**Hand-over after the customer visit: dancing fox speaker**

The customer runs a chain of gift shops. They want a Bluetooth speaker in the shape of a fox that dances on the table while its music plays. Buyers are teenagers and adults. It is sold as an audio product, not as a toy. Volume is 50,000 a year.

The look is settled: a fox upright on two legs, with a large, nearly cubic head, pointed ears, a small body and clawed arms. The face must stay unbroken for printing. The arms are posed by hand and stay where they are put.

What it must do:
- Dance at about 90 or 150 full swings a minute, or stand still while the music goes on. Playing and dancing are controlled on the figure. It also takes phone calls.
- Give audible bass down to about 200 Hz.
- Run 2 hours with loud music and fast dancing. Recharge within 3 hours from a micro-USB B cable (plug 6.85 x 1.8 mm), 5 V, at most 500 mA.
- Fit a gift box 85 mm wide, 55 mm deep and 135 mm high inside, arms down. Weigh 150 g at most.
- Stand still on a 10 degree slope. When dancing it must not fall over or wander off the table, polished or grippy.
- Take no harm when a hand stops the dance.
- Bear a hand pressing on the head with 50 N, a charging plug pushed in with 35 N, and 20 N knocks on a foot, a hand or an ear. Survive a 1 m fall.
- Let a repair shop change the battery.

Use is indoors and dry.

The maker is a plastics moulder who buys in electronics. His tools take three slides at most, and assembly is by hand without alignment jigs.

# The design

**A heavy head on two small feet**

The cubic head is the only room large enough for a useful loudspeaker, so most of the mass sits high. I estimate 130 g in all, with the centre of mass 66 mm above the table. That governs the dance.

If a foot lifts, the figure stands on one sole. Each sole touches the table from about 6.8 to 13.3 mm off the middle, so the centre of mass lies 7 mm inboard of it. The fox tips towards the lifted foot at every step, and a rhythm builds that up. A leg on a plain hinge at the upper guide's height fails differently: 4 mm of swing over 45 mm tilts it 5 degrees, and a sole 33 mm long then stands on its toe or heel.

So the feet never lift. They slide level, fore and aft, in opposite directions by 4 mm each way, and the body twists. The shoes' middles lie 1.4 mm behind the legs, under the expected centre of mass.

**Sound in the head, drive in the torso**

The torso is 42.5 mm wide at the hem and 30 mm high. A 36 mm driver would fill it, so it takes the drive and the head takes the audio. The driver faces backward through 73 holes of 2 mm, which leaves the face whole. Board and cell stand behind the face, where they can be reached.

The driver closes a separate ABS chamber with about 28 cm³ of air. In that volume I expect it to resonate near 270 Hz, which misses the bass target. A port tuned to 170 Hz with a 6 mm bore would be about 100 mm long, nearly twice the head's width. A 40 x 20 mm passive diaphragm does the same work in the chamber's front wall. Its sound leaves through a 17 x 12 mm throat into the torso and out of 41 holes of 2 mm in the torso's back, since collars cover the leg slots. The holes open 129 mm², more than the 90 mm² or so of the throat that the gearbox leaves free.

**One motor, two feet in step**

Two motors would drift out of phase. One crankshaft carries both cranks, 180 degrees apart on hexagon ends. Each crank pin runs in an upright slot of its leg, so only the fore-and-aft part of its motion reaches the foot.

Sliding the feet on a grippy table takes 1.28 N x 0.7 x 4 mm = 3.6 mN m; with guide friction I allow 6. An N20 motor gives 0.5 mN m at 10,800 rpm. A single-start worm on 24 teeth, then 10 teeth into 30, makes 72:1. That gives 150 turns a minute and, at 40 % efficiency, 14 mN m. Spur pairs of 3:1 would need four stages in the same space. The worm's lead angle of 4.8 degrees also holds the pose when the motor stops.

Worm and output gear are acetal and the compound gear between them is nylon, so unlike plastics run together. The gearbox halves are acetal too, and the steel shaft runs directly in them, greased.

**A hand on the feet**

At stall the motor would put 43 mN m on the crank, or 11 N on a held foot. A push on the feet cannot turn the worm back, so protection has to sit after it. Three spring arms on the crankshaft engage notches in the loose output gear and slip at about 29 mN m: 7 N at mid stroke. Both cranks stay on the one shaft, so slipping does not upset their phase. The control also reads the motor's back EMF and cuts it off after 0.3 s.

Where a leg passes through the torso's floor, the gap at the slot's end closes from 8.8 to 0.8 mm, and the push reaches 15 N half a millimetre before the end of the stroke. Left open, that could pinch a finger at any age, and it would rule out sale as a toy. So each leg carries a collar 1.2 mm thick, 0.6 mm under the hem. At 31.2 mm long it covers the 21.6 mm slot over the whole stroke, and its ends stay under the hem.

**Legs that stay level**

Each leg ends in a carriage on two steel pins of 2.5 mm, 12.9 mm apart. A 20 N knock at the shoe puts 20 x 41.5 / 12.9 = 64 N on the lower pin. Spread over the carriage's two cheeks, that bends it with about 223 N mm, or 145 MPa. The upper holes are 0.5 mm longer, so errors in spacing do not jam the slide.

The legs lean out 5 degrees for the stance. Separate soles, levelled over their inner halves, put a flat area on the table.

**Arms, buttons and face**

Each arm has a flanged peg trapped between the torso halves. An O-ring squeezed by a sixth between flange and wall gives the friction. A screw pivot would loosen with turning and show outside.

Two flanged buttons press side-acting switches on the board. A microphone on the same board, behind a pinhole between them, takes calls. The face plate snaps in with four hooks, hidden under the ears and over the torso. Their barbs end in a square catch, so that a fall does not ramp them out.

**What the moulds ask for**

At 50,000 a year the shells, limbs, chamber and plastic drive parts are injection moulded. Shells and limbs are ABS, the head and torso walls 1.8 mm thick with 0.75 degrees of draft. The torso parts at the shoulders, which forms the arm bores without slides. Head shell and legs use the three slides allowed. The guide pins, 200,000 a year, and the crankshafts are cold headed and nickel plated. Gasket and cell pads are die-cut foam.

**Power and wires**

I budget 0.18 A on average: radio 0.02, loud music 0.05, fast dance 0.11. A 400 mAh pouch cell then lasts 2.2 hours. Charging at 0.2 A takes 2 hours plus the final taper, and stays well under 500 mA.

Three keyed plugs serve cell, driver and motor. The motor's pair rises through the throat, ahead of the moving parts. No wire crosses a moving joint.

**Putting it together**

1. Shaft, gears and motor go into the left gearbox half, and the right half is screwed on.
2. The cranks are pushed on. Each leg is set on a rail that holds it in line, and its pointed guide pins are pressed in. This replaces a jig.
3. The drive is screwed into the torso front, the arms are laid in, and the torso back closes them.
4. The chamber goes into the head shell, the head onto the neck lugs, and two screws are driven from the open front.
5. Buttons, board with cell, plugs and face plate follow.

**Check against the brief**

The model does not include the rimmed plate called for below.

- Box: met by the fox alone. It is 76 mm wide in 85, 121 high in 135, and 46 deep in 55 with the feet at their ends of travel; the plate called for below must fit in behind it, which is still open.
- Face and tooling: met. The face plate has no opening, and no mould needs more than three slides.
- Mass: 130 g estimated with the collars but without the plate called for below, which leaves 20 g for it; to be weighed with it.
- Dance speeds: met by calculation, with 14 mN m against 6.
- Arms, controls and calls: provided for; the arms' friction and the microphone's pick-up are to be tested.
- Bass to 200 Hz: to be tested, with the collars on, since the diaphragm's sound must find its way round the drive to the torso's back.
- Running time: 2.2 hours by calculation; to be tested. The margin is thin, and a steady full-power tone would empty the cell far sooner.
- Charging: about 2.5 hours estimated; to be tested. The 8.4 x 3.4 mm port passes the 6.85 x 1.8 mm plug.
- Slope: the soles' flats end 13.3 mm off the middle, which over 66 mm of height gives 11 degrees before it tips; to be confirmed with weighed parts. Not sliding takes a friction of tan 10° = 0.18 under the ABS soles, to be tested on a polished table; if they slip, they need a grippier material.
- Dancing in place: missed. I expect about 1 mm of wander a turn on a grippy table, up to 150 mm a minute if it keeps one direction. That can carry it off the table, so before release it must get a rimmed plate with rubber feet to dance on. The shoes reach up to 63 mm from corner to corner, so the plate must be about 80 mm square and stand behind the fox in the box, where 55 - 46 = 9 mm is left. Its thickness and the height of its rim have still to be worked out. The customer must agree to it, and whether a shoe that meets the rim upsets the fox is to be tested. Falling is to be tested too; the control holds the speed to 150 by the motor's back EMF, because much faster could topple it.
- Stopped by hand: the clutch is there to protect the drive. At slip its arms see about 50 MPa, where acetal yields near 65; its slip torque is to be measured, new and after many stops. The collars keep fingers out of the leg slots.
- Press, plug and knocks: to be tested. The 50 N press puts only about 57 MPa in the lower guide pins, but ears, arms and board posts need proof.
- 1 m fall: to be tested. The driver's seat is the tightest spot.
- Battery change: not yet shown. The face plate must be levered off and replaced, and the board unscrewed, since the cell is taped to its back. The square catches resist the lever, so it must be tried whether the head shell stays whole; if not, its rim needs a notch to lever from.

design.py (build123d, millimetres) builds the pieces and their assembly, and ends with product, the parts list, where each made piece names the folder of its shop programs. Its other words: bodies: what moves as one, the first standing still; joins: how the copies of a body hold; joints: a tree, each at 0 in the pose drawn; holds_by: the pair that keeps a setting, or hand, or load; stops: copies that meet at the end of a range; loops: pins that close a linkage; couples: gears, screws, belts and cables; followers: pushed along until they touch; cables: drawn only; order: each copy with the way it comes from, and how far; show: about six seconds of the product at work; along: threaded on before the wire is fixed; yearly: how many are made in a year; spec: the ratings, loads, sizes and flows of such a product; drives: what moves each axis. Part 1 of 2:

FILE: design.py
"""Dancing fox Bluetooth speaker: audio in the head, one motor in the torso that shuffles the feet to and fro, so that the body twists."""

import functools
import math
from bisect import bisect
from itertools import accumulate

from build123d import *

# The face looks toward -y. Left and right are the figure's own: its left side is +x.

DRAFT = 0.75  # degrees, on the shells
LEAD_IN, ROOT_R = 0.3, 0.5
SIDES = (1, -1)
UP, DOWN = (Align.CENTER, Align.CENTER, Align.MIN), (Align.CENTER, Align.CENTER, Align.MAX)

# Thread-forming screws and their bosses
SCREW_D, PILOT_D, CLEAR_D, BOSS_D, WELL_D = 2, 1.6, 2.3, 4.2, 4.3
SHORT_SCREW, LONG_SCREW = 6, 8
CASE_SCREW_D, CASE_PILOT_D, CASE_CLEAR_D, CASE_BOSS_D, CASE_WELL_D = 1.7, 1.3, 1.9, 3.5, 3.5

# Head, about its centre
HEAD_W, HEAD_H, HEAD_R = 55, 49, 9
HEAD_D, HEAD_WALL, HEAD_EDGE = 45, 1.8, 0.5
BACK_SEAM_W, BACK_SEAM_DEPTH = 0.4, 0.3  # the line round the back panel
HEAD_Z = 81
RIM, FACE_GAP = 1.2, 0.15
FACE_T, FACE_LIP_T, FACE_LIP_H = 1.8, 1.1, 2.2
HOOK_X = {1: 12.1, -1: 15.1}  # the face's hooks, in windows under the ears and over the torso; the pairs differ, so that it latches upright only
HOOK_Y, HOOK_W, HOOK_T, BARB, BARB_L = -9.4, 3, 1.5, 0.6, 2.2
HOOK_IN, HOOK_OUT = 30, 45  # ramps: the face goes on with about 12 N, and the barbs' feet hold it home
CATCH_ROOM = 0.15  # this far behind the window's edge each barb rises square, so that the face stays on in a fall
GRILLE_D, GRILLE_PITCH, GRILLE_COLUMNS, GRILLE_ROWS = 2, 3.3, 11, 7
STRIP_Y, STRIP_W, STRIP_H, STRIP_DEPTH = -14.5, 6, 29, 0.4  # control strip on the right side
BUTTON_D, BUTTON_Z, BUTTON_PROUD, BUTTON_FREE = 4.5, 10.5, 1, 0.3  # BUTTON_FREE: travel before it meets its switch
BUTTON_FLANGE_D, BUTTON_FLANGE_T, BUTTON_PLAY, NIB_D, NIB_L = 5.6, 0.9, 0.25, 2.2, 0.6
PORT_W, PORT_H = 8.4, 3.4  # opening for a micro-USB B plug
PINHOLE_D, PINHOLE_Z = 1.1, 6.3  # lamp above the port, microphone below it
KEYWAY_W, KEYWAY_DEPTH = 9.9, 0.5  # inside the wall at the port: it takes the board's tongue and the face's key
THROAT, THROAT_Y, THROAT_R = (17, 12), -10, 2  # from head to torso: the diaphragm's sound leaves by it and the torso's back, and the motor's lead rises in it

# Ears. Rows: along the ear, inner edge, outer edge, front, back, fullness, widest line
EAR_ROOT, EAR_LEAN = (17.5, -8, 17.5), 33
EAR_ROWS = [
    (-3.5, -10.6, 10.2, -4.5, 10.6, (2.2, 3), 0),
    (-1.5, -12.5, 12, -4.5, 10.6, (2.2, 3), 0),
    (1, -13.1, 12.7, -4.5, 10.6, (2.2, 3), 0),
    (6, -11.6, 11.9, -4.2, 9.8, (2.2, 3), 0),
    (12, -8.6, 9.7, -3.6, 8.2, (2.2, 3), 0),
    (17, -6.8, 7.2, -2.9, 6.5, (2.2, 3), 0),
    (21, -5.1, 4.9, -2.3, 4.9, (2.2, 3), 0),
    (25.8, -4, 3.3, -1.8, 3.8, (2.2, 3), 0),
]
EAR_TIP = 3
EAR_HOLLOW_ROWS = [
    (-4.5, -5.8, 8.6, -9, 7.6, 2.1, -5),
    (5, -6.9, 10.1, -9, 7.8, 2.1, -4.6),
    (12, -6.6, 8.6, -8, 6.2, 2.1, -4),
    (17, -5.7, 6.4, -7, 4.6, 2.1, -3.3),
    (21, -4.3, 4.2, -6, 3.1, 2.1, -2.7),
    (25, -3.4, 2.8, -5, 2.1, 2.1, -2.2),
]
EAR_HOLLOW_TIP = 2.5
EAR_PEGS, EAR_PEG_D, EAR_PEG_L = [(8.4, -8), (17.5, -0.2)], 1.8, 2.6
EAR_CORE_AT, EAR_CORE_D, EAR_CORE_H = (12, -6.2), 3.2, 2.6

# Torso, about the middle of its hem
HEM_Z, HEM_W, FLANK = 27, 42.5, 4
HEM_D, TORSO_R, TORSO_EDGE, TORSO_WALL = 40, 9, 0.8, 1.8
SLOT_L, SLOT_OUT, SLOT_R, SLOT_EDGE, BRIDGE = 21.6, 17.3, 3, 0.7, 11.2  # leg slots
OUTLET_COLUMNS, OUTLET_ROWS, OUTLET_Z = 9, 5, 18  # holes in the back for the diaphragm's sound, spaced like the grille's
LUG_X, LUG_W, LUG_T, NECK_DROP = 13.5, 6, 2, 18.8  # neck lugs, screwed NECK_DROP under the head's centre
BACK_SCREW_X, BACK_SCREW_Z, BACK_SEAT_Y, BACK_PAD_Y = 8.5, 5, 17.8, 16.4
FRONT_SCREW_AT, FRONT_PAD_Y, FRONT_LUG_T, FRONT_LUG_H = (10, 24.6), -10.9, 2, 4.8  # the gearbox is screwed to both halves and ties them together
SEAM_LIP, SEAM_STEP, SEAM_GAP = 0.9, 0.8, 0.1  # stepped seam

# Arms. Rows: height over the floor, inner edge, outer edge, front, back, fullness, widest line
SHOULDER_Z = 47.5
ARM_ROWS = [
    (23.5, 25.7, 37.3, -5.5, 5.5, 2.3, 0),
    (29.8, 24.7, 38, -6, 6, 2.3, 0),
    (32, 24.9, 37.6, -5.9, 5.9, 2.3, 0),
    (34.5, 25.3, 36.4, -5.4, 5.4, 2.3, 0),
    (36.7, 24.6, 34.8, -4.9, 4.9, 2.3, 0),
    (39.1, 22.8, 32.7, -4.6, 4.6, 2.3, 0),
    (41.5, 20, 30.7, -4.5, 4.5, 2.3, 0),
    (45.5, 16, 27.6, -4.5, 4.5, 2.3, 0),
    (48.8, 13.4, 25, -4.5, 4.5, 2.3, 0),
    (51.1, 11.6, 23, -4.5, 4.5, 2.3, 0),
    (52.7, 10.2, 20.8, -4.5, 4.5, 2.3, 0),
    (54.1, 9, 18.2, -4.5, 4.5, 2.3, 0),
]
HAND_TIP = 4.8
CLAW = [(24.2, 28.7), (25.2, 27.9), (25.9, 27.7), (26.6, 28.2), (27.7, 29.3), (29.7, 30.8), (32, 31.5), (33.2, 31), (33.4, 29.8), (32.8, 28.4), (31.2, 26.9),
        (29.4, 25.9), (28.6, 25.4), (28.3, 24.8), (28.6, 24.1), (29.2, 23)]
CLAW_MOUTH, CLAW_DRAFT = (23, 23), 2
ARM_HOLLOW = [((22.4, 46.7), 1.5), ((30.5, 35.4), 2.4)]  # circles round which the hollow in the back runs
HAND_HALF, ARM_FLOOR_Y = 7, -2
SHOULDER_GAP, PEG_D, PEG_PLAY, PEG_FLANGE_D, PEG_FLANGE_T = 0.1, 5, 0.2, 7.5, 1.2
RING_CORD, RING_ROOM = 1.5, 1.15  # friction ring, squeezed a sixth once it has drawn the arm against the flank
RAMP_W, RAMP_L, RAMP_DEPTH = 9, 1.7, 0.6  # at the seam, ramps of 20 degrees lead each ring onto the wall
ARM_SWING = (-113.5, 111.5)  # back and forward, until the arm meets the head

# Legs, about the middle of the shoe's underside, leaning out with it
LEAN, SHOE_X, SHOE_Z = 5, 13.8, 0.85
SHOE_Y, LEG_D = 1.4, 12
LEG_W, LEG_TOP, LEG_WALL, LEG_FULL = 9.5, 29.6, 1.5, 5
# Rows: height, width, toe, heel, fullness
SHOE_ROWS = [
    (0, 16.4, -17.8, 17.8, 5),
    (0.7, 17, -18.1, 18.1, 5),
    (2.3, 16.7, -17.9, 17.2, 5),
    (3.8, 15.7, -17, 15.2, 4.8),
    (5, 14, -15.4, 12.6, 4.6),
    (5.8, 11.9, -12.6, 10, 4.6),
    (6.3, 10.2, -8.2, 7.2, 5),
]
ANKLE = [(5.8, 0.95), (6.1, 0.72), (6.4, 0.4), (6.8, 0.13), (7.4, 0)]  # the leg's blend into the shoe: height, and how far it stands out
SOLE_INSET, SOLE_SUNK, SOLE_PROUD, SOLE_GAP = 1, 1, 0.8, 0.12
COLLAR_T, COLLAR_GAP, COLLAR_LAP, COLLAR_R = 1.2, 0.6, 0.8, 5  # under the hem; at the ends of the stroke it still laps the slot by COLLAR_LAP

# Greased gear train, module 0.4: a single-start worm into 24 teeth, then 10 into 30, 72:1 in all
MODULE, PRESSURE_ANGLE, BACKLASH = 0.4, 20, 0.05
WHEEL_TEETH, PINION_TEETH, GEAR_TEETH, SHIFT = 24, 10, 30, 0.3
WORM_D, WORM_L = 4.8, 6.4
MOTOR_Z, MOTOR_FACE_Y, WHEEL_Y, MESH_ANGLE = 48.5, 2.5, 9, 34
MOTOR_D, MOTOR_FLATS, MOTOR_L, MOTOR_BOSS_D, MOTOR_BOSS_L = 12, 10, 15, 4, 0.8  # N20 can
KNURL_D, KNURL_TEETH = 1.1, 10  # over the crests on the motor's shaft
MOTOR_SHAFT_D, MOTOR_SHAFT_L, TERMINAL_X, TERMINAL_L = 1, 10, 3.4, 2.2
WHEEL_W, PINION_TO, GEAR_FROM, GEAR_TO, HUB_FROM, END_PLAY = 1.8, 3.7, 1.35, 3.55, -2.2, 0.15  # along x
DOWEL_D, DOWEL_L, WHEEL_HUB_D, GEAR_HUB_D = 1.5, 10, 3.4, 4.8
DOWEL_SEAT, DOWEL_ROOM = 5.35, 0.5  # the pin is pressed home in the left half; the right one has room for its length's +-0.25
SHAFT_D, SHAFT_HEX, SHAFT_SHOULDER, SHAFT_END = 2.5, 2, 6.2, 8.6
RUN, FIT, GRIP = 0.2, 0.15, 0.04  # on the diameter: play of a slide, play of a bearing or seat, interference under a knurl or on a plug

# Slip clutch: three spring arms, pressed on the crankshaft, whose noses lie in notches of the loose output gear.
# Greased, it ratchets at about 29 mN m when the feet are held and 25 when they are forced the other way, with 50 MPa in an arm and 30 in a tooth
CLUTCH_X, CLUTCH_HUB_D, CLUTCH_D, CLUTCH_ARMS, CLUTCH_ARM_T, SPOKE_W = (2.35, 4.45), 4.2, 7.6, 3, 0.85, 1.1
NOSE_ANGLE, NOSE_TAIL, NOSE_BACK = 85, 11, 30  # degrees: from the spoke's middle to the nose and on to the arm's end; the nose's back flank
DRUM_D, DRUM_BORE, DRUM_PLAY, NOTCHES, NOTCH_DEPTH, NOTCH_RAMPS = 10.4, 7.9, 0.1, 12, 0.25, (55, 15)
SLIP_TORQUE = 0.029  # N m
GATE_POCKET, GATE_SUNK = 1.4, 0.5  # the gates of output gear and clutch break off in pockets, below the faces that run

# Hips: each leg's carriage slides level on two greased pins, driven by a crank in its upright slot.
# The soles never lift: at dancing speed, stepping would build up a rocking that throws the heavy head over
THROW, CRANK_PIN_D, CRANK_PIN_L, CRANK_HUB_D, CRANK_END_D, HEX_GRIP = 4, 3.6, 2.1, 5.4, 4.6, 0.02
GUIDE_X, GUIDE_Z, GUIDE_D, GUIDE_SLACK = 12.4, (32.6, 45.5), 2.5, 0.5  # the upper holes are GUIDE_SLACK longer
GUIDE_HEAD_D, GUIDE_HEAD_H, GUIDE_NECK_D = 4, 0.9, 2.8
GUIDE_POINT_D, GUIDE_POINT_L, GUIDE_MOUTH = 1.4, 0.9, 0.4  # the pins are pointed, and each hole on their way has a mouth
RAIL_T, RAIL_L, RAIL_IN, RAIL_PLAY = 1.1, 12, 0.5, 0.3  # a rail in a groove holds each carriage in line while its pins go in, and runs clear after
CARRIAGE_X, CARRIAGE_L, CARRIAGE_Z, CARRIAGE_R = (8.9, 15), 14, (29.3, 48.5), 0.8
YOKE_T, CHEEK_T, LEDGE_T = 2, 2.4, 1.3

# Gearbox
CASE_X, CASE_Y, CASE_Z, CASE_R, CASE_WALL, CASE_NOSE = 5.8, (-13.7, 15.8), (29.1, 54.6), 1.5, 1.05, 6.05
CASE_SCREWS, CASE_SEAT = [(-9.4, 40.7), (9.7, 31.9)], 4.2
CASE_PINS, CASE_PIN_D, CASE_PIN_L = [(-11.2, 31.6), (14, 52.8)], 1.4, 2
CASE_LUG_L, BEARING_BOSS_D = 4.6, 4.6
WING_T, WING_Y, WING_X, WING_Z = 2.1, (-13.6, 14.8), 15.2, (29.7, 48.4)  # the wings hold the guide pins

# Sound chamber and what it carries, about the head's centre
DRIVER_D, DRIVER_DEPTH, DRIVER_RIM, DRIVER_Y, MAGNET_D, MAGNET_H = 36, 15, 2, 19.6, 23, 7
SEAT_D, SEAT_LEDGE, SEAT_RIB_T, SEAT_LUG_H = 36.3, 1.7, 2.5, 1.6  # four ribs seat a 36 mm driver frame
# The chamber holds 28 cm3 of air: with it the driver resonates near 270 Hz, and the diaphragm, tuned to 170 Hz, carries the octave below
CHAMBER, CHAMBER_R, CHAMBER_WALL, CHAMBER_DRAFT = (49.3, 43.3), 6.2, 1.6, 0.5
CHAMBER_FRONT, CHAMBER_STEP_Z = -3, -11.6  # below the step it stands back for the neck lugs
GASKET, GASKET_R, GASKET_T, GASKET_HOLE_D, GASKET_BOSS_D = (49, 43), 6, 1.5, 33, 5.4  # foam, squeezed to 1.1 by the rims of chamber and driver
WELL_AT, WELL_WALL, WELL_SEAT_Y, WELL_FOOT_Y, WELL_SOCKET = (17, 14.2), 1.1, 13.7, 15.2, 3.5
DIAPHRAGM, DIAPHRAGM_RIM, DIAPHRAGM_T, DIAPHRAGM_SUNK = (40, 20), 2, 0.8, 0.5
BOARD_SCREWS, BOARD_PINS, BOARD_REST = [(-7, 15.2), (-7, -15.2)], [(4.8, 14.5), (4.8, -14.5)], (-22.4, 0)
REST_D, BOARD_PIN_D, BOARD_PIN_L, POST_CORE_D = 2.6, 1.5, 1.4, 2.2
GUSSET_L, GUSSET_T, GUSSET_TOP_Y = 11, 1.2, -8
LEAD_HOLE, LEAD_HOLE_Z = (4.6, 2.6), 17.8  # passes the driver's plug

# Board and cell
BOARD_END, BOARD_H, BOARD_T, BOARD_R, BOARD_Y = 13.5, 38, 1, 2, -12.2
BOARD_LAND, TONGUE_W, TONGUE_GAP = 0.35, 9.4, 0.3  # the edge lies BOARD_LAND before the switches, beyond the buttons' reach
BOARD_HOLE_D, BOARD_PIN_HOLE_D, BOARD_PIN_SLACK = 2.2, 1.6, 0.6  # the lower pin's hole is BOARD_PIN_SLACK longer
BOARD_SWING = 6  # degrees: the socket goes into the wall first, then the board swings down on its pins
SOCKET_W, SOCKET_H, SOCKET_L, SOCKET_NOSE = 7.5, 2.6, 5, 0.7  # micro-USB B receptacle
SWITCH_W, SWITCH_L, SWITCH_H, PLUNGER_L, SWITCH_TRAVEL = 3.5, 2.9, 1.35, 0.65, 0.2
RADIO, RADIO_T, ANTENNA_L = (32, 15, 2.5), 0.8, 10  # BM83 module; its antenna stands out past board and cell
MIC_X, MIC_D, MIC_H = -17.2, 4, 1.3
DUCT_D, DUCT_W, DUCT_H, DUCT_BORE, DUCT_GRIP, DUCT_SQUEEZE = 5.6, 2.4, 2.6, 1.3, 0.1, 0.25
PIN_PITCH, HEADER_L, HEADER_H, HEADER_IN, PLUG_OUT = 1.2, 4.3, 1.4, 0.8, 0.3  # JST ACH: keyed, and pressed in from the open face
CELL_PLUG_Z, DRIVER_PLUG_X, MOTOR_PLUG_X = -14.2, 9.3, -0.8
CELL, CELL_X, CELL_LEAD_Z, PAD, PAD_R = (35, 25, 5), -3, -9, (30, 8, 1), 1.5
WIRE_D, WIRE_BEND, SLACK_Z = 0.6, 2.1, 9  # the leads of motor and driver loop in front of the board, as far as SLACK_Z


def sin(degrees):
    return math.sin(math.radians(degrees))


def cos(degrees):
    return math.cos(math.radians(degrees))


def tan(degrees):
    return math.tan(math.radians(degrees))


def head_inset(y):
    """How far the head's draft has drawn its sides in at y."""
    return (y + HEAD_D / 2) * tan(DRAFT)


FRONT, BACK = -HEAD_D / 2, HEAD_D / 2
NECK_Z = HEAD_Z - HEAD_H / 2 + head_inset(0)
TORSO_H = NECK_Z - HEM_Z
SIDE_X = -HEAD_W / 2 + head_inset(STRIP_Y)
BUTTON_X = SIDE_X + HEAD_WALL + BUTTON_FLANGE_D / 2 * tan(DRAFT)
SWITCH_X = BUTTON_X + BUTTON_FLANGE_T + NIB_L + BUTTON_FREE + PLUNGER_L
BUTTON_TRAVEL = BUTTON_FREE + SWITCH_TRAVEL
BOARD_X = (SWITCH_X - BOARD_LAND, BOARD_END)
TONGUE_X = -HEAD_W / 2 + head_inset(BOARD_Y) + HEAD_WALL - KEYWAY_DEPTH + TONGUE_GAP
SOCKET_X = TONGUE_X - SOCKET_NOSE
SHOULDER_X = HEM_W / 2 - (SHOULDER_Z - HEM_Z) * tan(FLANK)
WHEEL_Z = MOTOR_Z - (WORM_D + MODULE * WHEEL_TEETH) / 2
GEAR_CENTRES = MODULE * (PINION_TEETH + GEAR_TEETH) / 2 - FIT / 4  # the load parts the gears by their bearings' play
CRANK_Y, CRANK_Z = WHEEL_Y - GEAR_CENTRES * cos(MESH_ANGLE), WHEEL_Z - GEAR_CENTRES * sin(MESH_ANGLE)
GUIDE_L = WING_Y[1] - WING_Y[0] + GUIDE_POINT_L

# Frames of the left side's sculpted pieces
EAR_FRAME = Plane(EAR_ROOT, x_dir=(sin(EAR_LEAN), 0, cos(EAR_LEAN)), z_dir=(0, 1, 0))
ARM_FRAME = Plane((-SHOULDER_X, 0, -SHOULDER_Z), x_dir=(0, 0, 1), z_dir=(0, 1, 0))
ARM_OUTLINE = Plane((-SHOULDER_X, 0, -SHOULDER_Z), x_dir=(1, 0, 0), z_dir=(0, -1, 0))
SHOULDER_AXIS = Vector(cos(FLANK), 0, sin(FLANK))
SHOE_FRAME = Plane((SHOE_X, SHOE_Y, SHOE_Z), x_dir=(cos(LEAN), 0, sin(LEAN)), z_dir=(-sin(LEAN), 0, cos(LEAN)))
LEG_FRAME = Plane(SHOE_FRAME.origin, x_dir=SHOE_FRAME.z_dir, z_dir=-SHOE_FRAME.x_dir)


def forward(y):
    """A sketch plane at y that looks to the front; its axes are x and z."""
    return Plane.XZ.offset(-y)


def rearward(y):
    """A sketch plane at y that looks to the rear; its axes are -x and z."""
    return Plane((0, y, 0), x_dir=(-1, 0, 0), z_dir=(0, 1, 0))


def inward(x):
    """A sketch plane at x that looks toward -x; its axes are y and -z."""
    return Plane((x, 0, 0), x_dir=(0, 1, 0), z_dir=(-1, 0, 0))


def paired(spots):
    """Each (x, z) with its mirror image."""
    return [(side * x, z) for x, z in spots for side in SIDES]


def posts(plane, spots, d, length, taper=0.5, mouth=0, foot=0):
    """Round bosses, pins or holes that stand on a plane. mouth: a hole's lead-in at the plane; foot: a boss's blend into it."""
    root, tip, flare = d / 2, d / 2 - length * tan(taper), mouth or foot
    rim, side = (root + flare, 0), (root - flare * tan(taper), flare)
    with BuildPart() as one:
        with BuildSketch(Plane.XZ):
            with BuildLine():
                Polyline(side, (tip, length), (0, length), (0, 0), rim)
                if foot:
                    RadiusArc(rim, side, 1.05 * foot)
                elif mouth:
                    Line(rim, side)
            make_face()
        revolve(axis=Axis.Z)
    with BuildPart() as part:
        with Locations(*[plane.location * Pos(*spot) for spot in spots]):
            add(one.part)
    return part.part


# ---------------------------------------------------------------- sculpted bodies


def oval(x, y0, y1, z0, z1, n, mid):
    """The outline across X at x: y0 to y1 wide at height mid, z0 to z1 high. n: 2 an ellipse, 5 nearly square, as (above, below). Both halves lean in from mid, for draft."""
    y, half, edges = (y0 + y1) / 2, (y1 - y0) / 2, []
    turns = [k * math.pi / 400 for k in range(401)]
    for high, power in zip((z1 - mid, z0 - mid), n if isinstance(n, tuple) else (n, n)):
        lean = tan(2 * DRAFT) * abs(high)
        rise = [abs(math.sin(t)) ** (2 / power) if 0 < k < 400 else 0 for k, t in enumerate(turns)]
        fine = [Vector(x, y + (half - lean * r) * math.copysign(abs(math.cos(t)) ** (2 / power), math.cos(t)), mid + high * r) for t, r in zip(turns, rise)]
        run = [0, *accumulate((b - a).length for a, b in zip(fine, fine[1:]))]
        spots = [(bisect(run, s := run[-1] * k / 16) - 1, s) for k in range(1, 16)]
        points = [fine[0], *(fine[i] + (fine[i + 1] - fine[i]) * ((s - run[i]) / (run[i + 1] - run[i])) for i, s in spots), fine[-1]]
        ways = [Vector(0, -lean, way * high).normalized() * (run[-1] / 16) for way in (1, -1)]
        edges.append(Edge.make_spline(points, ways, parameters=list(range(17)), scale=False))
    return Wire(edges)


def dome(row, depth):
    """Rows that close an end over depth, from its tip inward."""
    x, y0, y1, z0, z1, n, mid = row
    y = (y0 + y1) / 2
    return [(x + depth * (1 - math.sqrt(1 - f * f)), y + (y0 - y) * f, y + (y1 - y) * f, mid + (z0 - mid) * f, mid + (z1 - mid) * f, n, mid) for f in (0.1, 0.3, 0.5, 0.7, 0.85, 0.95)]


def even(rows, count):
    """Rows at even steps, on curves that pass through the given ones and never overshoot them."""
    flat = [(*r[:5], *(r[5] if isinstance(r[5], tuple) else (r[5], r[5])), r[6]) for r in rows]
    steps = [math.hypot(b[0] - a[0], max(abs(v - u) for u, v in zip(a[1:5], b[1:5]))) for a, b in zip(flat, flat[1:])]
    rates = [[(v - u) / h for u, v in zip(a, b)] for a, b, h in zip(flat, flat[1:], steps)]
    slopes = [rates[0], *([2 * p * q / (p + q) if p * q > 0 else 0 for p, q in zip(a, b)] for a, b in zip(rates, rates[1:])), rates[-1]]
    out = []
    for i in range(count):
        s, k = i * sum(steps) / (count - 1), 0
        while k < len(steps) - 1 and s > steps[k]:
            s, k = s - steps[k], k + 1
        t, h = s / steps[k], steps[k]
        r = [(1 + 2 * t) * (1 - t) ** 2 * a + t * (1 - t) ** 2 * h * p + t * t * (3 - 2 * t) * b + t * t * (t - 1) * h * q for a, b, p, q in zip(flat[k], flat[k + 1], slopes[k], slopes[k + 1])]
        out.append((*r[:5], (r[5], r[6]), r[7]))
    return out


def sculpt(frame, rows, start=0, end=0, count=22):
    """A smooth solid along the frame's X through rows; start and end are the depths of domes that close it."""
    rows = (dome(rows[0], start) if start else rows[:1]) + rows[1:-1] + (dome(rows[-1], -end)[::-1] if end else rows[-1:])
    return Solid.make_loft([frame * oval(*row) for row in even(rows, count)])


def shoe_row(height, width, toe, heel, fullness, inset=0):
    return (height, toe + inset, heel - inset, inset - width / 2, width / 2 - inset, fullness, 0)


def leg_row(height, inset=0):
    return shoe_row(height, LEG_W, -SHOE_Y - LEG_D / 2, -SHOE_Y + LEG_D / 2, LEG_FULL, inset)


def ruled(*rows):
    """A solid with straight sides through rows of the leg."""
    return Solid.make_loft([LEG_FRAME * oval(*row) for row in rows], ruled=True)


# ---------------------------------------------------------------- head


@functools.cache
def head_body(inset=0, start=FRONT, end=BACK):
    """The head's drafted box from start to end, drawn in by inset."""
    inset += head_inset(start)
    with BuildPart() as part:
        with BuildSketch(rearward(start)):
            RectangleRounded(HEAD_W - 2 * inset, HEAD_H - 2 * inset, HEAD_R - inset)
        extrude(amount=end - start, taper=DRAFT)
    return part.part


def keyway(end, play=0):
    """The groove in the right wall from the face's rebate to end; with play, the key that fits it."""
    root = FRONT + FACE_T
    with BuildPart() as part:
        with BuildSketch(rearward(root)):
            with Locations((HEAD_W / 2 - HEAD_WALL, 0)):
                Rectangle(HEAD_WALL, KEYWAY_W + RUN - 2 * play)
        extrude(amount=end - root, taper=DRAFT)
        add(head_body(HEAD_WALL - KEYWAY_DEPTH + play), mode=Mode.INTERSECT)
    return part.part


@functools.cache
def head_room():
    with BuildPart() as part:
        add(head_body(HEAD_WALL, FRONT, BACK - HEAD_WALL))
        fillet(part.faces().sort_by(Axis.Y)[-1].edges(), HEAD_WALL / 3)
        add(head_body(RIM, FRONT, FRONT + FACE_T))
        add(keyway(BOARD_Y + TONGUE_GAP))
    return part.part


def grille_spots(columns=GRILLE_COLUMNS, rows=GRILLE_ROWS):
    columns, rows = range(columns), range(rows)
    corners = [(i, j) for i in (columns[0], columns[-1]) for j in (rows[0], rows[-1])]
    return [((i - columns[-1] / 2) * GRILLE_PITCH, (j - rows[-1] / 2) * GRILLE_PITCH) for i in columns for j in rows if (i, j) not in corners]


WELLS = paired([WELL_AT, (WELL_AT[0], -WELL_AT[1])])


def hook_windows(level, height):
    """The windows for the face's hooks, through the top (level 1) or the floor (-1)."""
    with BuildPart() as part:
        with BuildSketch(Plane.XY.offset(level * (HEAD_H / 2 - 2 * HEAD_WALL))):
            with Locations(*paired([(HOOK_X[level], HOOK_Y)])):
                Rectangle(HOOK_W + 2 * RUN, BARB_L + RUN, align=(Align.CENTER, Align.MIN))
        extrude(amount=level * height)
    return part.part


def make_head_shell():
    with BuildPart() as part:
        add(head_body())
        fillet(part.faces().sort_by(Axis.Y)[-1].edges(), HEAD_EDGE)
        add(head_room(), mode=Mode.SUBTRACT)
        # The line round the back panel
        with BuildSketch(forward(BACK)):
            for inset, mode in ((RIM, Mode.ADD), (RIM + BACK_SEAM_W, Mode.SUBTRACT)):
                inset += head_inset(BACK)
                RectangleRounded(HEAD_W - 2 * inset, HEAD_H - 2 * inset, HEAD_R - inset, mode=mode)
        extrude(amount=BACK_SEAM_DEPTH, mode=Mode.SUBTRACT)
        # Sound holes, and bosses for the chamber
        add(posts(forward(BACK), grille_spots(), GRILLE_D, HEAD_WALL, 1), mode=Mode.SUBTRACT)
        boss = BACK - HEAD_WALL - WELL_FOOT_Y
        add(posts(forward(BACK - HEAD_WALL), WELLS, BOSS_D, boss, foot=ROOT_R))
        add(posts(rearward(WELL_FOOT_Y), WELLS, PILOT_D, boss, mouth=LEAD_IN), mode=Mode.SUBTRACT)
        # Control strip with buttons, port, lamp window and microphone hole
        strip = Plane.YZ.offset(SIDE_X + STRIP_DEPTH)
        with BuildSketch(strip):
            with Locations((STRIP_Y, 0)):
                SlotOverall(STRIP_H, STRIP_W, rotation=90)
        extrude(amount=-HEAD_WALL, mode=Mode.SUBTRACT)
        with BuildSketch(strip):
            with Locations((STRIP_Y, 0)):
                RectangleRounded(PORT_H, PORT_W, PORT_H / 4)
                with Locations((0, BUTTON_Z), (0, -BUTTON_Z)):
                    Circle((BUTTON_D + BUTTON_PLAY) / 2)
                with Locations((0, PINHOLE_Z), (0, -PINHOLE_Z)):
                    Circle(PINHOLE_D / 2)
        extrude(amount=HEAD_WALL, mode=Mode.SUBTRACT)
        # Slots for the neck lugs, and the throat
        with BuildSketch(Plane.XY.offset(-HEAD_H / 2)):
            with Locations(*paired([(LUG_X, 0)])):
                RectangleRounded(LUG_W + 0.4, 2 * LUG_T + 0.3, 0.3)
            with Locations((0, THROAT_Y)):
                RectangleRounded(*THROAT, THROAT_R)
        extrude(amount=2 * HEAD_WALL, mode=Mode.SUBTRACT)
        # Holes for the ears' pegs
        add(posts(Plane.XY.offset(HEAD_H / 2 - 2 * HEAD_WALL), paired(EAR_PEGS), EAR_PEG_D + RUN, 2 * HEAD_WALL, 0), mode=Mode.SUBTRACT)
        for level in HOOK_X:
            add(hook_windows(level, 2 * HEAD_WALL), mode=Mode.SUBTRACT)
    return part.part


def hook_back(y):
    """The height of a hook's outer face at y."""
    return HEAD_H / 2 - HEAD_WALL - FACE_GAP - head_inset(y)


def face_hooks(level):
    """Two arms that carry the lip on, at the top (level 1) or the floor (-1). Each barb bears on its window's front edge"""
    root, tip = FRONT + FACE_T, HOOK_Y + BARB_L
    foot, crest = HOOK_Y - FACE_GAP / tan(HOOK_OUT), hook_back(HOOK_Y) + FACE_GAP + BARB
    catch, knee = HOOK_Y + CATCH_ROOM, crest - BARB + CATCH_ROOM * tan(HOOK_OUT)
    under = hook_back(root) - HOOK_T
    with BuildPart() as part:
        with BuildSketch(Plane.YZ):
            Polygon((root, under), (tip, under + 0.1), (tip, hook_back(tip)), (tip - (crest - hook_back(tip)) / tan(HOOK_IN), crest),
                    (catch, crest), (catch, knee), (foot, hook_back(foot)), (root, hook_back(root)), align=None)
        extrude(amount=HEAD_W / 2, both=True)
        with BuildSketch(rearward(root)):
            with Locations(*paired([(HOOK_X[level], under)])):
                Rectangle(HOOK_W + RUN, HEAD_R)
        extrude(amount=tip - root, taper=0.5, mode=Mode.INTERSECT)
        if level < 0:
            mirror(about=Plane.XY, mode=Mode.REPLACE)
    return part.part


def make_face_plate():
    with BuildPart() as part:
        add(head_body(RIM + FACE_GAP, FRONT, FRONT + FACE_T))
        chamfer(part.faces().sort_by(Axis.Y)[0].edges(), FACE_GAP / 3)
        # Locating lip
        root, tip = FRONT + FACE_T, FRONT + FACE_T + FACE_LIP_H
        add(head_body(HEAD_WALL + FACE_GAP, root, tip))
        chamfer(part.faces().sort_by(Axis.Y)[-1].edges(), 0.3)
        inset = HEAD_WALL + FACE_GAP + FACE_LIP_T
        with BuildSketch(forward(tip)):
            RectangleRounded(HEAD_W - 2 * inset, HEAD_H - 2 * inset, HEAD_R - inset)
        extrude(amount=FACE_LIP_H, taper=DRAFT, mode=Mode.SUBTRACT)
        fillet(part.faces().filter_by(Axis.Y).filter_by_position(Axis.Y, root - 0.01, root + 0.01).sort_by(SortBy.AREA)[-1].edges(), ROOT_R)
        # The key keeps it from going in upside down
        add(keyway(tip - LEAD_IN, FACE_GAP))
        for level in HOOK_X:
            add(face_hooks(level))
    return part.part


def ear_core():
    return posts(Plane.XY.offset(HEAD_H / 2 - 1), [EAR_CORE_AT], EAR_CORE_D, EAR_CORE_H + 1, 8)


@functools.cache
def make_left_ear():
    with BuildPart() as part:
        add(sculpt(EAR_FRAME, EAR_ROWS, end=EAR_TIP))
        add(sculpt(EAR_FRAME, EAR_HOLLOW_ROWS, end=EAR_HOLLOW_TIP), mode=Mode.SUBTRACT)
        add(head_body(), mode=Mode.SUBTRACT)
        # The thick side is cored out from below; two pegs locate and clock the ear
        add(ear_core(), mode=Mode.SUBTRACT)
        with Locations(*[(x, y, HEAD_H / 2 - EAR_PEG_L) for x, y in EAR_PEGS]):
            Cylinder(EAR_PEG_D / 2, EAR_PEG_L, align=(Align.CENTER, Align.CENTER, Align.MIN))
        chamfer(part.edges().filter_by(GeomType.CIRCLE).filter_by_position(Axis.Z, HEAD_H / 2 - EAR_PEG_L - 0.01, HEAD_H / 2 - EAR_PEG_L + 0.01), 0.3)
    return part.part


def make_right_ear():
    return mirror(make_left_ear(), Plane.YZ)


# ---------------------------------------------------------------- torso


@functools.cache
def torso_body(inset=0):
    """The front half of the torso as a solid, drawn in by inset."""
    lean = tan(FLANK)
    low, high = inset, TORSO_H - inset
    with BuildPart() as part:
        with BuildSketch(forward(0)):
            with Locations((0, (low + high) / 2)):
                Trapezoid(HEM_W - 2 * (inset + low * lean), high - low, 90 - FLANK)
        extrude(amount=HEM_D / 2, taper=DRAFT)
        split(bisect_by=Plane((0, inset - HEM_D / 2, 0), z_dir=(0, cos(FLANK), -sin(FLANK))))
        fillet([e for e in part.faces().sort_by(Axis.Y)[0].edges() if abs(e.center().X) > 1], TORSO_R - inset)
        ends = part.faces().sort_by(Axis.Z)
        fillet([e for face in (ends[0], ends[-1]) for e in face.edges() if e.center().Y < -1], max(TORSO_EDGE - inset, 0.4))
    return part.part


def shoulder_plane(side):
    """The flank at a shoulder, in the torso's coordinates, looking outward."""
    return Plane((side * SHOULDER_X, 0, SHOULDER_Z - HEM_Z), x_dir=(0, 1, 0), z_dir=(side * SHOULDER_AXIS.X, 0, SHOULDER_AXIS.Z))


def seam_band(inset, depth):
    """A ring of the wall at the seam, from inset to the wall's inside, that reaches forward by depth."""
    with BuildPart() as part:
        extrude(torso_body(inset).faces().sort_by(Axis.Y)[-1], amount=-depth)
        add(torso_body(TORSO_WALL), mode=Mode.SUBTRACT)
    return part.part


@functools.cache
def torso_half():
    """What both halves share, lying as the front one."""
    screw_z = HEAD_Z - NECK_DROP - HEM_Z
    root = TORSO_H - SEAM_LIP / 2
    with BuildPart() as part:
        add(torso_body() - torso_body(TORSO_WALL))
        # Neck lugs
        with BuildSketch(forward(0)):
            with Locations(*paired([(LUG_X, root)])):
                Rectangle(LUG_W, screw_z - root, align=(Align.CENTER, Align.MIN))
            with Locations(*paired([(LUG_X, screw_z)])):
                Circle(LUG_W / 2)
                Circle(CLEAR_D / 2, mode=Mode.SUBTRACT)
        extrude(amount=LUG_T)
    return part.part


def floor_slot(z, x, width, length, corner):
    """A drafted slot that runs from -length to +length in y."""
    narrow = width / 2 - length * tan(DRAFT)
    with BuildSketch(Plane.XY.offset(z)) as slot:
        Polygon((x + width / 2, 0), (x + narrow, length), (x - narrow, length), (x - width / 2, 0), (x - narrow, -length), (x + narrow, -length), align=None)
        fillet([v for v in slot.vertices() if abs(v.Y) > 1], corner)
    return slot.sketch


@functools.cache
def torso_openings():
    """Leg slots, the bores for the arms and the ramps for their rings"""
    seam = -SEAM_STEP - SEAM_GAP
    with BuildPart() as part:
        for side in SIDES:
            extrude(floor_slot(-1, side * (SLOT_OUT + BRIDGE / 2) / 2, SLOT_OUT - BRIDGE / 2, SLOT_L / 2, SLOT_R), amount=TORSO_WALL + 2, dir=(0, 0, 1))
            wall = shoulder_plane(side).offset(-TORSO_WALL)
            with BuildSketch(Plane(wall.origin, x_dir=wall.x_dir, z_dir=wall.x_dir.cross(wall.z_dir))):
                Polygon((seam - 2 * RAMP_L, -RAMP_DEPTH), (2 * RAMP_L, -RAMP_DEPTH), (0, RAMP_DEPTH), (seam, RAMP_DEPTH), align=None)
            extrude(amount=RAMP_W / 2, both=True)
        with Locations(*map(shoulder_plane, SIDES)):
            Cylinder((PEG_D + PEG_PLAY) / 2, 3 * TORSO_WALL)
    return part.part


def slot_rims(half):
    """The leg slots' edges on the underside."""
    return [e for e in half.faces().sort_by(Axis.Z)[0].edges() if all(BRIDGE / 2 - FIT < abs(v.X) < SLOT_OUT + FIT and abs(v.Y) < SLOT_L / 2 + FIT for v in e.vertices()) and abs(e.center().Y) > 1]


def make_torso_front():
    bosses = paired([FRONT_SCREW_AT])
    with BuildPart() as part:
        # Blind bosses for the gearbox
        add(posts(rearward(-HEM_D / 2), bosses, BOSS_D + FIT, HEM_D / 2 + FRONT_PAD_Y))
        add(torso_body(TORSO_WALL / 2), mode=Mode.INTERSECT)
        add(torso_half())
        add(posts(forward(FRONT_PAD_Y), bosses, PILOT_D, SHORT_SCREW - 0.5, mouth=LEAD_IN), mode=Mode.SUBTRACT)
        add(seam_band(SEAM_LIP, SEAM_STEP + SEAM_GAP), mode=Mode.SUBTRACT)
        add(torso_openings(), mode=Mode.SUBTRACT)
        fillet(slot_rims(part), SLOT_EDGE)
        # The throat
        extrude(floor_slot(TORSO_H + 1, 0, THROAT[0] + 1, THROAT[1] / 2 - THROAT_Y, THROAT_R), amount=TORSO_WALL + 2, dir=(0, 0, -1), mode=Mode.SUBTRACT)
    return part.part


def make_torso_back():
    wells = paired([(BACK_SCREW_X, BACK_SCREW_Z)])
    with BuildPart() as part:
        # Wells for the two screws into the gearbox
        add(posts(rearward(-HEM_D / 2), wells, WELL_D + 2.2, HEM_D / 2 - BACK_PAD_Y))
        add(torso_body(TORSO_WALL / 2), mode=Mode.INTERSECT)
        add(torso_half())
        mirror(about=Plane.XZ, mode=Mode.REPLACE)
        add(posts(forward(HEM_D / 2), wells, WELL_D, HEM_D / 2 - BACK_SEAT_Y), mode=Mode.SUBTRACT)
        add(posts(forward(BACK_SEAT_Y), wells, CLEAR_D, BACK_SEAT_Y - BACK_PAD_Y, 0), mode=Mode.SUBTRACT)
        # The lip is left out where the rings pass
        with BuildPart():
            add(seam_band(SEAM_LIP + SEAM_GAP, SEAM_STEP))
            with Locations(*map(shoulder_plane, SIDES)):
                Box(RAMP_W, RAMP_W, 3 * TORSO_WALL, mode=Mode.SUBTRACT)
        add(torso_openings(), mode=Mode.SUBTRACT)
        fillet(slot_rims(part), SLOT_EDGE)
        # Outlet for the diaphragm's sound
        outlet = [(x, OUTLET_Z + z) for x, z in grille_spots(OUTLET_COLUMNS, OUTLET_ROWS)]
        add(posts(forward(HEM_D / 2), outlet, GRILLE_D, 3 * TORSO_WALL), mode=Mode.SUBTRACT)
    return part.part


# ---------------------------------------------------------------- limbs


def arm_hollow():
    """The long hollow in the arm's back, against sink marks"""
    with BuildPart() as part:
        with BuildSketch(ARM_OUTLINE.offset(-HAND_HALF)):
            add(belt_outline(*ARM_HOLLOW[0], *ARM_HOLLOW[1]))
        extrude(amount=HAND_HALF - ARM_FLOOR_Y, taper=1)
    return part.part


def widened(edge, by, count=40):
    """Points that run beside a flat curve, on its left."""
    return [edge @ (k / count) + (edge % (k / count)).rotate(Axis.Z, 90) * by for k in range(count + 1)]


@functools.cache
def make_left_arm():
    """About the point where the shoulder's axis leaves the flank."""
    with BuildPart() as part:
        add(sculpt(ARM_FRAME, ARM_ROWS, start=HAND_TIP, count=30))
        # The shoulder's face falls away a little to both sides, for draft
        for side in SIDES:
            split(bisect_by=Plane(SHOULDER_AXIS * SHOULDER_GAP, z_dir=SHOULDER_AXIS - Vector(0, side * tan(DRAFT), 0)))
        # The claw's gap curls round both tips, and widens from the parting to both sides
        with BuildLine(mode=Mode.PRIVATE) as gap:
            Spline(*CLAW)
        for side in SIDES:
            for depth in (0, side * HAND_HALF):
                with BuildSketch(ARM_OUTLINE.offset(depth)):
                    with BuildLine():
                        edge = Spline(*widened(gap.edge(), abs(depth) * tan(CLAW_DRAFT)))
                        Polyline(edge @ 1, CLAW_MOUTH, edge @ 0)
                    make_face()
            loft(mode=Mode.SUBTRACT)
        add(arm_hollow(), mode=Mode.SUBTRACT)
        # Flanged peg
        neck = TORSO_WALL + RING_ROOM
        with BuildSketch(Plane((0, 0, 0), x_dir=SHOULDER_AXIS, z_dir=(0, -1, 0))):
            Polygon((0.5, 0), (0.5, PEG_D / 2), (-neck, PEG_D / 2), (-neck - 0.02, PEG_FLANGE_D / 2), (0.3 - neck - PEG_FLANGE_T, PEG_FLANGE_D / 2),
                    (-neck - PEG_FLANGE_T, PEG_FLANGE_D / 2 - 0.5), (-neck - PEG_FLANGE_T - 0.05, 0), align=None)
        revolve(axis=Axis((0, 0, 0), SHOULDER_AXIS))
    return part.part


def make_right_arm():
    return mirror(make_left_arm(), Plane.YZ)


def belt_outline(a, ra, b, rb):
    """Two circles and the tangents between them."""
    a, b = Vector(a), Vector(b)
    along = (b - a).normalized()
    turn = math.degrees(math.acos((ra - rb) / (b - a).length))
    one, other = along.rotate(Axis.Z, turn), along.rotate(Axis.Z, -turn)
    with BuildSketch() as outline:
        with BuildLine():
            ThreePointArc(a + one * ra, a - along * ra, a + other * ra)
            Line(a + other * ra, b + other * rb)
            ThreePointArc(b + other * rb, b + along * rb, b + one * rb)
            Line(b + one * rb, a + one * ra)
        make_face()
    return outline.sketch


def sole_row(height, more=0):
    return shoe_row(height, *SHOE_ROWS[0][1:], SOLE_INSET + more + height * tan(LEAN + 2 * DRAFT))


@functools.cache
def leg_room():
    """The hollow of shoe and leg, with the rebate for the sole. Its inner side stands upright, so that its core draws straight down."""
    roof, top = SHOE_ROWS[-1][0] - LEG_WALL, LEG_TOP - SHOE_Z - LEG_WALL - 0.3
    height, front, back, outer, inner, fullness, _ = leg_row(top, LEG_WALL + 0.3)
    shift = (top - SOLE_SUNK) * tan(LEAN)
    with BuildPart() as part:
        add(ruled(sole_row(-SOLE_PROUD), sole_row(SOLE_SUNK)))
        add(sculpt(LEG_FRAME, [sole_row(0.5, 0.6), shoe_row(1.9, *SHOE_ROWS[2][1:], LEG_WALL + 0.6), shoe_row(3.1, *SHOE_ROWS[3][1:], LEG_WALL + 0.4),
                               shoe_row(roof - 0.4, 10, -12.1, 9.4, 4.5)], count=7))
        add(ruled(leg_row(SOLE_SUNK + 1, LEG_WALL - 0.2), (height, front, back, outer, inner - shift, fullness, -shift / 2)))
    return part.part


def carriage():
    """An open tray: the guide pins pass through its cheeks, and the crank runs in its floor"""
    (x0, x1), (z0, z1) = CARRIAGE_X, CARRIAGE_Z
    with BuildPart() as part:
        with BuildSketch(Plane.YZ.offset(x0)):
            with Locations((0, (z0 + z1) / 2)):
                RectangleRounded(CARRIAGE_L, z1 - z0, CARRIAGE_R)
        extrude(amount=x1 - x0, taper=0.5)
        with BuildSketch(inward(x1)):
            with Locations((0, -(z0 + z1) / 2)):
                RectangleRounded(CARRIAGE_L - 2 * CHEEK_T, z1 - z0 - 2 * LEDGE_T, CARRIAGE_R)
        extrude(amount=x1 - x0 - YOKE_T, taper=0.5, mode=Mode.SUBTRACT)
        with BuildSketch(Plane.YZ.offset(x0)):
            with Locations((CRANK_Y, CRANK_Z)):
                SlotCenterToCenter(2 * THROW + RUN, CRANK_PIN_D + RUN, rotation=90)
        extrude(amount=YOKE_T, mode=Mode.SUBTRACT)
        extrude(guide_holes(), amount=CARRIAGE_L, both=True, mode=Mode.SUBTRACT)
        for mouth in zip(guide_holes(-CARRIAGE_L / 2, GUIDE_MOUTH).faces(), guide_holes(GUIDE_MOUTH - CARRIAGE_L / 2).faces()):
            loft(mouth, mode=Mode.SUBTRACT)
        add(funnels(CARRIAGE_L / 2 - CHEEK_T, GUIDE_Z, (GUIDE_D + RUN, GUIDE_D + RUN + GUIDE_SLACK)), mode=Mode.SUBTRACT)
        add(rail_groove(), mode=Mode.SUBTRACT)
    return part.part


def guide_holes(y=0, more=0):
    low, high = GUIDE_Z
    with BuildSketch(forward(y)) as holes:
        with Locations((GUIDE_X, low)):
            Circle((GUIDE_D + RUN) / 2 + more)
        with Locations((GUIDE_X, high)):
            SlotCenterToCenter(GUIDE_SLACK, GUIDE_D + RUN + 2 * more, rotation=90)
    return holes.sketch


def funnels(y, heights, widths):
    """Mouths of the guide holes in a wall's front face at y. They run out to the side, so that they draw with the mould."""
    with BuildPart() as part:
        for z, width in zip(heights, widths):
            for depth, more in ((-FIT, GUIDE_MOUTH + FIT), (GUIDE_MOUTH, 0)):
                with BuildSketch(forward(y + depth)):
                    with Locations((GUIDE_X - (GUIDE_D + RUN) / 2 - more, z)):
                        RectangleRounded(3 * GUIDE_D, width + 2 * more, GUIDE_D / 2 + more, align=(Align.MIN, Align.CENTER))
            loft()
    return part.part


def rail_groove():
    """Across the carriage's back; its sides flare to find the rail."""
    back, floor, half = CARRIAGE_X[0], CARRIAGE_X[0] + RAIL_IN + RAIL_PLAY, RAIL_T / 2 + RAIL_PLAY
    with BuildPart() as part:
        with BuildSketch(forward(0)):
            with Locations((0, GUIDE_Z[1])):
                Polygon((back, -half - LEAD_IN), (floor, -half), (floor, half), (back, half + LEAD_IN), align=None)
        extrude(amount=CARRIAGE_L / 2 + 1, both=True)
    return part.part


def collar():
    """It covers the leg's slot from below over the whole stroke, against pinched fingers. It thins to both sides, for draft."""
    x, half = (SLOT_OUT + BRIDGE / 2) / 2, (SLOT_OUT - BRIDGE / 2) / 2 + COLLAR_LAP
    top, reach = HEM_Z - COLLAR_GAP, 2 * half
    low, thin = top - COLLAR_T, reach * tan(DRAFT)
    with BuildPart() as part:
        with BuildSketch(forward(0)):
            Polygon((x, low), (x + reach, low + thin), (x + reach, top - thin), (x, top), (x - reach, top - thin), (x - reach, low + thin), align=None)
        extrude(amount=HEM_D, both=True)
        with BuildSketch(Plane.XY):
            with Locations((x, 0)):
                RectangleRounded(2 * half, SLOT_L + 2 * (THROW + COLLAR_LAP), COLLAR_R)
        extrude(amount=HEM_Z, mode=Mode.INTERSECT)
    return part.part


@functools.cache
def make_left_leg():
    """In the product's frame."""
    ridge = (SHOE_X - (LEG_TOP - SHOE_Z) * tan(LEAN), 0, LEG_TOP)
    with BuildPart() as part:
        add(ruled(leg_row(ANKLE[-1][0]), leg_row(LEG_TOP + 1)))
        for side in SIDES:
            split(bisect_by=Plane(ridge, z_dir=(side * sin(1), 0, cos(1))), keep=Keep.BOTTOM)
        add(Solid.make_loft([LEG_FRAME * oval(*leg_row(height, -out)) for height, out in ANKLE]))
        add(sculpt(LEG_FRAME, [shoe_row(*row) for row in SHOE_ROWS], count=16))
        add(carriage())
        add(collar())
        add(leg_room(), mode=Mode.SUBTRACT)
    return part.part


def make_right_leg():
    return mirror(make_left_leg(), Plane.YZ)


def make_sole():
    """In the shoe's frame. Its inner half is levelled to the floor, on which it slides"""
    upright = Plane((0, 0, 0), x_dir=(0, 0, 1), z_dir=(-1, 0, 0))
    with BuildPart() as part:
        loft([Face(upright * oval(*sole_row(height, SOLE_GAP + back))) for height, back in ((-SOLE_PROUD, LEAD_IN), (0, 0), (SOLE_SUNK, 0))], ruled=True)
        split(bisect_by=Plane((0, 0, -SHOE_Z / cos(LEAN)), z_dir=(sin(LEAN), 0, cos(LEAN))))
    return part.part


# ---------------------------------------------------------------- leg drive, all of it

CASE_PLANE = Plane((0, -CRANK_Y, -CRANK_Z), x_dir=(0, 1, 0), z_dir=(1, 0, 0))  # y and z of the product, about the crankshaft
CRANK_AT, WHEEL_AT = (CRANK_Y, CRANK_Z), (WHEEL_Y, WHEEL_Z)
GUIDES = [(GUIDE_X, z - CRANK_Z) for z in GUIDE_Z]
FRONT_LUG_AT = (FRONT_SCREW_AT[0], HEM_Z + FRONT_SCREW_AT[1] - CRANK_Z)
CASE_INSIDE = CASE_X - CASE_WALL


def studs(spots, d, root, tip, taper=0.5):
    """Bosses, pins or holes across the gearbox, from x = root to x = tip."""
    plane = CASE_PLANE.offset(root)
    if tip > root:
        return posts(plane, spots, d, tip - root, taper)
    return posts(Plane(plane.origin, x_dir=(0, 1, 0), z_dir=(-1, 0, 0)), [(y, -z) for y, z in spots], d, root - tip, taper)


def bore(spot, d, mouth_x, floor_x):
    """A hole across the gearbox, with a lead-in on the inside."""
    return posts(CASE_PLANE.offset(mouth_x), [spot], d, floor_x - mouth_x, 0, mouth=LEAD_IN)


def pad(y0, y1, z0, z1, corner=0.4):
    """A block that stands on the gearbox's side wall and reaches the parting."""
    with BuildPart() as part:
        with BuildSketch(inward(CASE_INSIDE)):
            with Locations(((y0 + y1) / 2 - CRANK_Y, CRANK_Z - (z0 + z1) / 2)):
                RectangleRounded(y1 - y0, z1 - z0, corner)
        extrude(amount=CASE_INSIDE, taper=0.5)
    return part.part


def case_box(inset):
    with BuildPart() as part:
        with BuildSketch(CASE_PLANE):
            with Locations((sum(CASE_Y) / 2, sum(CASE_Z) / 2)):
                RectangleRounded(CASE_Y[1] - CASE_Y[0] - 2 * inset, CASE_Z[1] - CASE_Z[0] - 2 * inset, CASE_R - inset)
        extrude(amount=CASE_X - inset, taper=0.5)
    return part.part

def wing(y, thick, z0, z1, reach):
    """A plate that stands on the gearbox's side, from y rearward."""
    with BuildPart() as part:
        with BuildSketch(CASE_PLANE.offset(CASE_INSIDE)):
            with Locations((y + thick / 2, (z0 + z1) / 2)):
                RectangleRounded(thick, z1 - z0, ROOT_R)
        extrude(amount=reach - CASE_INSIDE, taper=0.5)
    return part.part


def gearbox_half(crank_x, wheel_x, boss_d):
    """What both halves share, lying as the left one; the two shafts' gears bear on bosses at crank_x and wheel_x."""
    motor_face = Plane((0, MOTOR_FACE_Y - CRANK_Y, MOTOR_Z - CRANK_Z), x_dir=(1, 0, 0), z_dir=(0, -1, 0))
    (y0, y1), (z0, z1), half = CASE_Y, CASE_Z, CASE_WALL / 2
    lug_z = HEM_Z + BACK_SCREW_Z
    with BuildPart() as part:
        add(case_box(0))
        # Blister over the motor's round side
        with BuildSketch(motor_face.offset(-CASE_WALL)):
            Circle(MOTOR_D / 2 + CASE_WALL)
            with Locations((CASE_X - half, 0)):
                Rectangle(MOTOR_D, 2 * MOTOR_D, align=(Align.MIN, Align.CENTER), mode=Mode.INTERSECT)
        extrude(amount=MOTOR_L + 2 * CASE_WALL)
        # Lugs for the screws from the torso's back and into its front
        with BuildSketch(CASE_PLANE):
            with Locations((BACK_PAD_Y - CASE_LUG_L, lug_z)):
                Rectangle(CASE_LUG_L + 1, BOSS_D, align=(Align.MIN, Align.CENTER))
        extrude(amount=BACK_SCREW_X + BOSS_D / 2, taper=0.5)
        split(bisect_by=forward(BACK_PAD_Y - CRANK_Y))
        x, z = FRONT_LUG_AT
        draft = (x - CASE_INSIDE) * tan(0.5)
        add(wing(FRONT_PAD_Y - draft, FRONT_LUG_T + 2 * draft, *(CRANK_Z + z + way * FRONT_LUG_H / 2 for way in (-1, 1)), x + FRONT_LUG_H / 2))
        add(posts(forward(0), [FRONT_LUG_AT], CLEAR_D, CRANK_Y - y0, 0), mode=Mode.SUBTRACT)
        # Wings: the front one grips the guide pins' knurled necks, the rear one holds their tips
        add(wing(WING_Y[0], WING_T, *WING_Z, WING_X))
        add(wing(WING_Y[1] - WING_T, WING_T, *WING_Z, WING_X))
        add(posts(rearward(WING_Y[0] - CRANK_Y), [(-x, z) for x, z in GUIDES], GUIDE_NECK_D - GRIP, WING_T, 0, mouth=LEAD_IN), mode=Mode.SUBTRACT)
        add(posts(forward(WING_Y[1] - CRANK_Y), GUIDES, GUIDE_D + FIT, WING_T, 0), mode=Mode.SUBTRACT)
        add(funnels(WING_Y[1] - WING_T - CRANK_Y, [z for _, z in GUIDES], [GUIDE_D + FIT] * 2), mode=Mode.SUBTRACT)
        # Rail for the carriage
        add(wing(-RAIL_L / 2, RAIL_L, GUIDE_Z[1] - RAIL_T / 2, GUIDE_Z[1] + RAIL_T / 2, CARRIAGE_X[0] + RAIL_IN))
        # Pilot for the rear screw, and the room inside
        add(posts(forward(BACK_PAD_Y - CRANK_Y), [(BACK_SCREW_X, lug_z - CRANK_Z)], PILOT_D, CASE_LUG_L, 0, mouth=LEAD_IN), mode=Mode.SUBTRACT)
        add(case_box(CASE_WALL), mode=Mode.SUBTRACT)
        # Land for the front screw, on which the motor lies; motor bulkhead; pads for the pins and the rear screw
        add(pad(y0 + half, CASE_SCREWS[0][0] + boss_d / 2, CASE_SCREWS[0][1] - boss_d / 2, MOTOR_Z - MOTOR_FLATS / 2 + 0.1))
        add(pad(MOTOR_FACE_Y + FIT / 3, MOTOR_FACE_Y + CASE_WALL + 0.1, MOTOR_Z - MOTOR_BOSS_D / 2 - CASE_WALL, z1 - half))
        add(pad(y0 + half, CASE_PINS[0][0] + 1.7, z0 + half, CASE_PINS[0][1] + 1.7))
        add(pad(CASE_PINS[1][0] - 1.6, y1 - half, CASE_PINS[1][1] - 1.6, z1 - half))
        y, z = CASE_SCREWS[1]
        add(pad(y - boss_d / 2, y + boss_d / 2, z0 + half, z + boss_d / 2, 0.8))
        # Bearings
        for spot, size, thrust_x in ((CRANK_AT, BEARING_BOSS_D, crank_x), (WHEEL_AT, WHEEL_HUB_D, wheel_x)):
            add(studs([spot], size, CASE_INSIDE, thrust_x))
            add(studs([spot], size, CASE_X, CASE_NOSE))
        add(bore(CRANK_AT, SHAFT_D + FIT, crank_x, CASE_NOSE), mode=Mode.SUBTRACT)
        # Motor bed, seat for its nose, window for its terminals
        with BuildSketch(motor_face):
            Circle((MOTOR_D + FIT) / 2)
            Rectangle(2 * MOTOR_D, MOTOR_FLATS + FIT, mode=Mode.INTERSECT)
        extrude(amount=MOTOR_L + 2 * FIT / 3, mode=Mode.SUBTRACT)
        with BuildSketch(motor_face):
            Circle((MOTOR_BOSS_D + FIT) / 2)
        extrude(amount=-2 * CASE_WALL, mode=Mode.SUBTRACT)
        with BuildSketch(motor_face.offset(MOTOR_L)):
            SlotOverall(2 * TERMINAL_X + 2.2, MOTOR_BOSS_D + FIT)
        extrude(amount=2 * CASE_WALL, mode=Mode.SUBTRACT)
    return part.part


def make_left_gearbox():
    with BuildPart() as part:
        add(gearbox_half(CLUTCH_X[1] + END_PLAY, PINION_TO + END_PLAY, CASE_BOSS_D))
        add(bore(WHEEL_AT, DOWEL_D - GRIP, PINION_TO + END_PLAY, DOWEL_SEAT), mode=Mode.SUBTRACT)
        add(studs(CASE_SCREWS, CASE_PILOT_D + GRIP, 0, CASE_INSIDE), mode=Mode.SUBTRACT)
        add(studs(CASE_PINS, CASE_PIN_D + FIT, 0, 2 * CASE_PIN_L), mode=Mode.SUBTRACT)
    return part.part


def make_right_gearbox():
    with BuildPart() as part:
        add(gearbox_half(END_PLAY - HUB_FROM, END_PLAY - HUB_FROM, CASE_WELL_D + 2))
        add(bore(WHEEL_AT, DOWEL_D + GRIP, END_PLAY - HUB_FROM, DOWEL_L - DOWEL_SEAT + DOWEL_ROOM), mode=Mode.SUBTRACT)
        add(studs(CASE_SCREWS, CASE_CLEAR_D + FIT, 0, CASE_X), mode=Mode.SUBTRACT)
        add(studs(CASE_SCREWS, CASE_WELL_D, CASE_X, CASE_SEAT), mode=Mode.SUBTRACT)
        add(studs(CASE_PINS, CASE_PIN_D, 0, -CASE_PIN_L, 0))
        chamfer(part.edges().group_by(Axis.X)[0], 0.3)
        mirror(about=Plane.YZ, mode=Mode.REPLACE)
    return part.part


def teeth(count, shift, first):
    """The outline of an involute gear, with a tooth at the angle first."""
    pitch = MODULE * count / 2
    base, tip, root = pitch * cos(PRESSURE_ANGLE), pitch + MODULE * (1 + shift), pitch - MODULE * (1.25 - shift)
    thick = MODULE * (math.pi / 2 + 2 * shift * tan(PRESSURE_ANGLE)) - BACKLASH

    def involute(r):
        angle = math.acos(min(base / r, 1))
        return math.tan(angle) - angle

    def spot(r, tooth, side):
        angle = math.radians(first + 360 * tooth / count) + side * (thick / (2 * pitch) + involute(pitch) - involute(r))
        return (r * math.cos(angle), r * math.sin(angle))

    start = max(base, root)
    flank = (start, (2 * start + tip) / 3, tip)
    with BuildSketch() as outline:
        with BuildLine():
            for k in range(count):
                for side in SIDES:
                    ThreePointArc(*[spot(r, k, side) for r in flank])
                    if root < start:
                        Line(spot(root, k, side), spot(start, k, side))
                Line(spot(tip, k, -1), spot(tip, k, 1))
                Line(spot(root, k, 1), spot(root, k + 1, -1))
        make_face()
    return outline.sketch


def make_worm():
    """Right-handed, one start, along z about its middle, where a groove faces +x."""
    lead, r = math.pi * MODULE, WORM_D / 2
    tip, root = r + MODULE, r - 1.25 * MODULE
    turns = math.ceil(WORM_L / 2 / lead)

    def half_gap(radius):
        return lead / 4 + BACKLASH / 2 + (radius - r) * tan(PRESSURE_ANGLE)

    with BuildPart() as groove:
        with BuildSketch(Plane.XZ):
            Polygon((root, -half_gap(root)), (tip + 0.1, -half_gap(tip + 0.1)), (tip + 0.1, half_gap(tip + 0.1)), (root, half_gap(root)), align=None)
        sweep(path=Edge.make_helix(lead, lead, r), is_frenet=True)
    with BuildPart() as part:
        Cylinder(tip, WORM_L, rotation=(0, 0, 45))
        for k in range(-turns - 1, turns + 1):
            add(groove.part.moved(Pos(0, 0, k * lead)), mode=Mode.SUBTRACT)
        Cylinder(MOTOR_SHAFT_D / 2, WORM_L, mode=Mode.SUBTRACT)
        chamfer([e for e in part.edges().filter_by(GeomType.CIRCLE) if e.radius < MOTOR_SHAFT_D], 0.2)
    return part.part
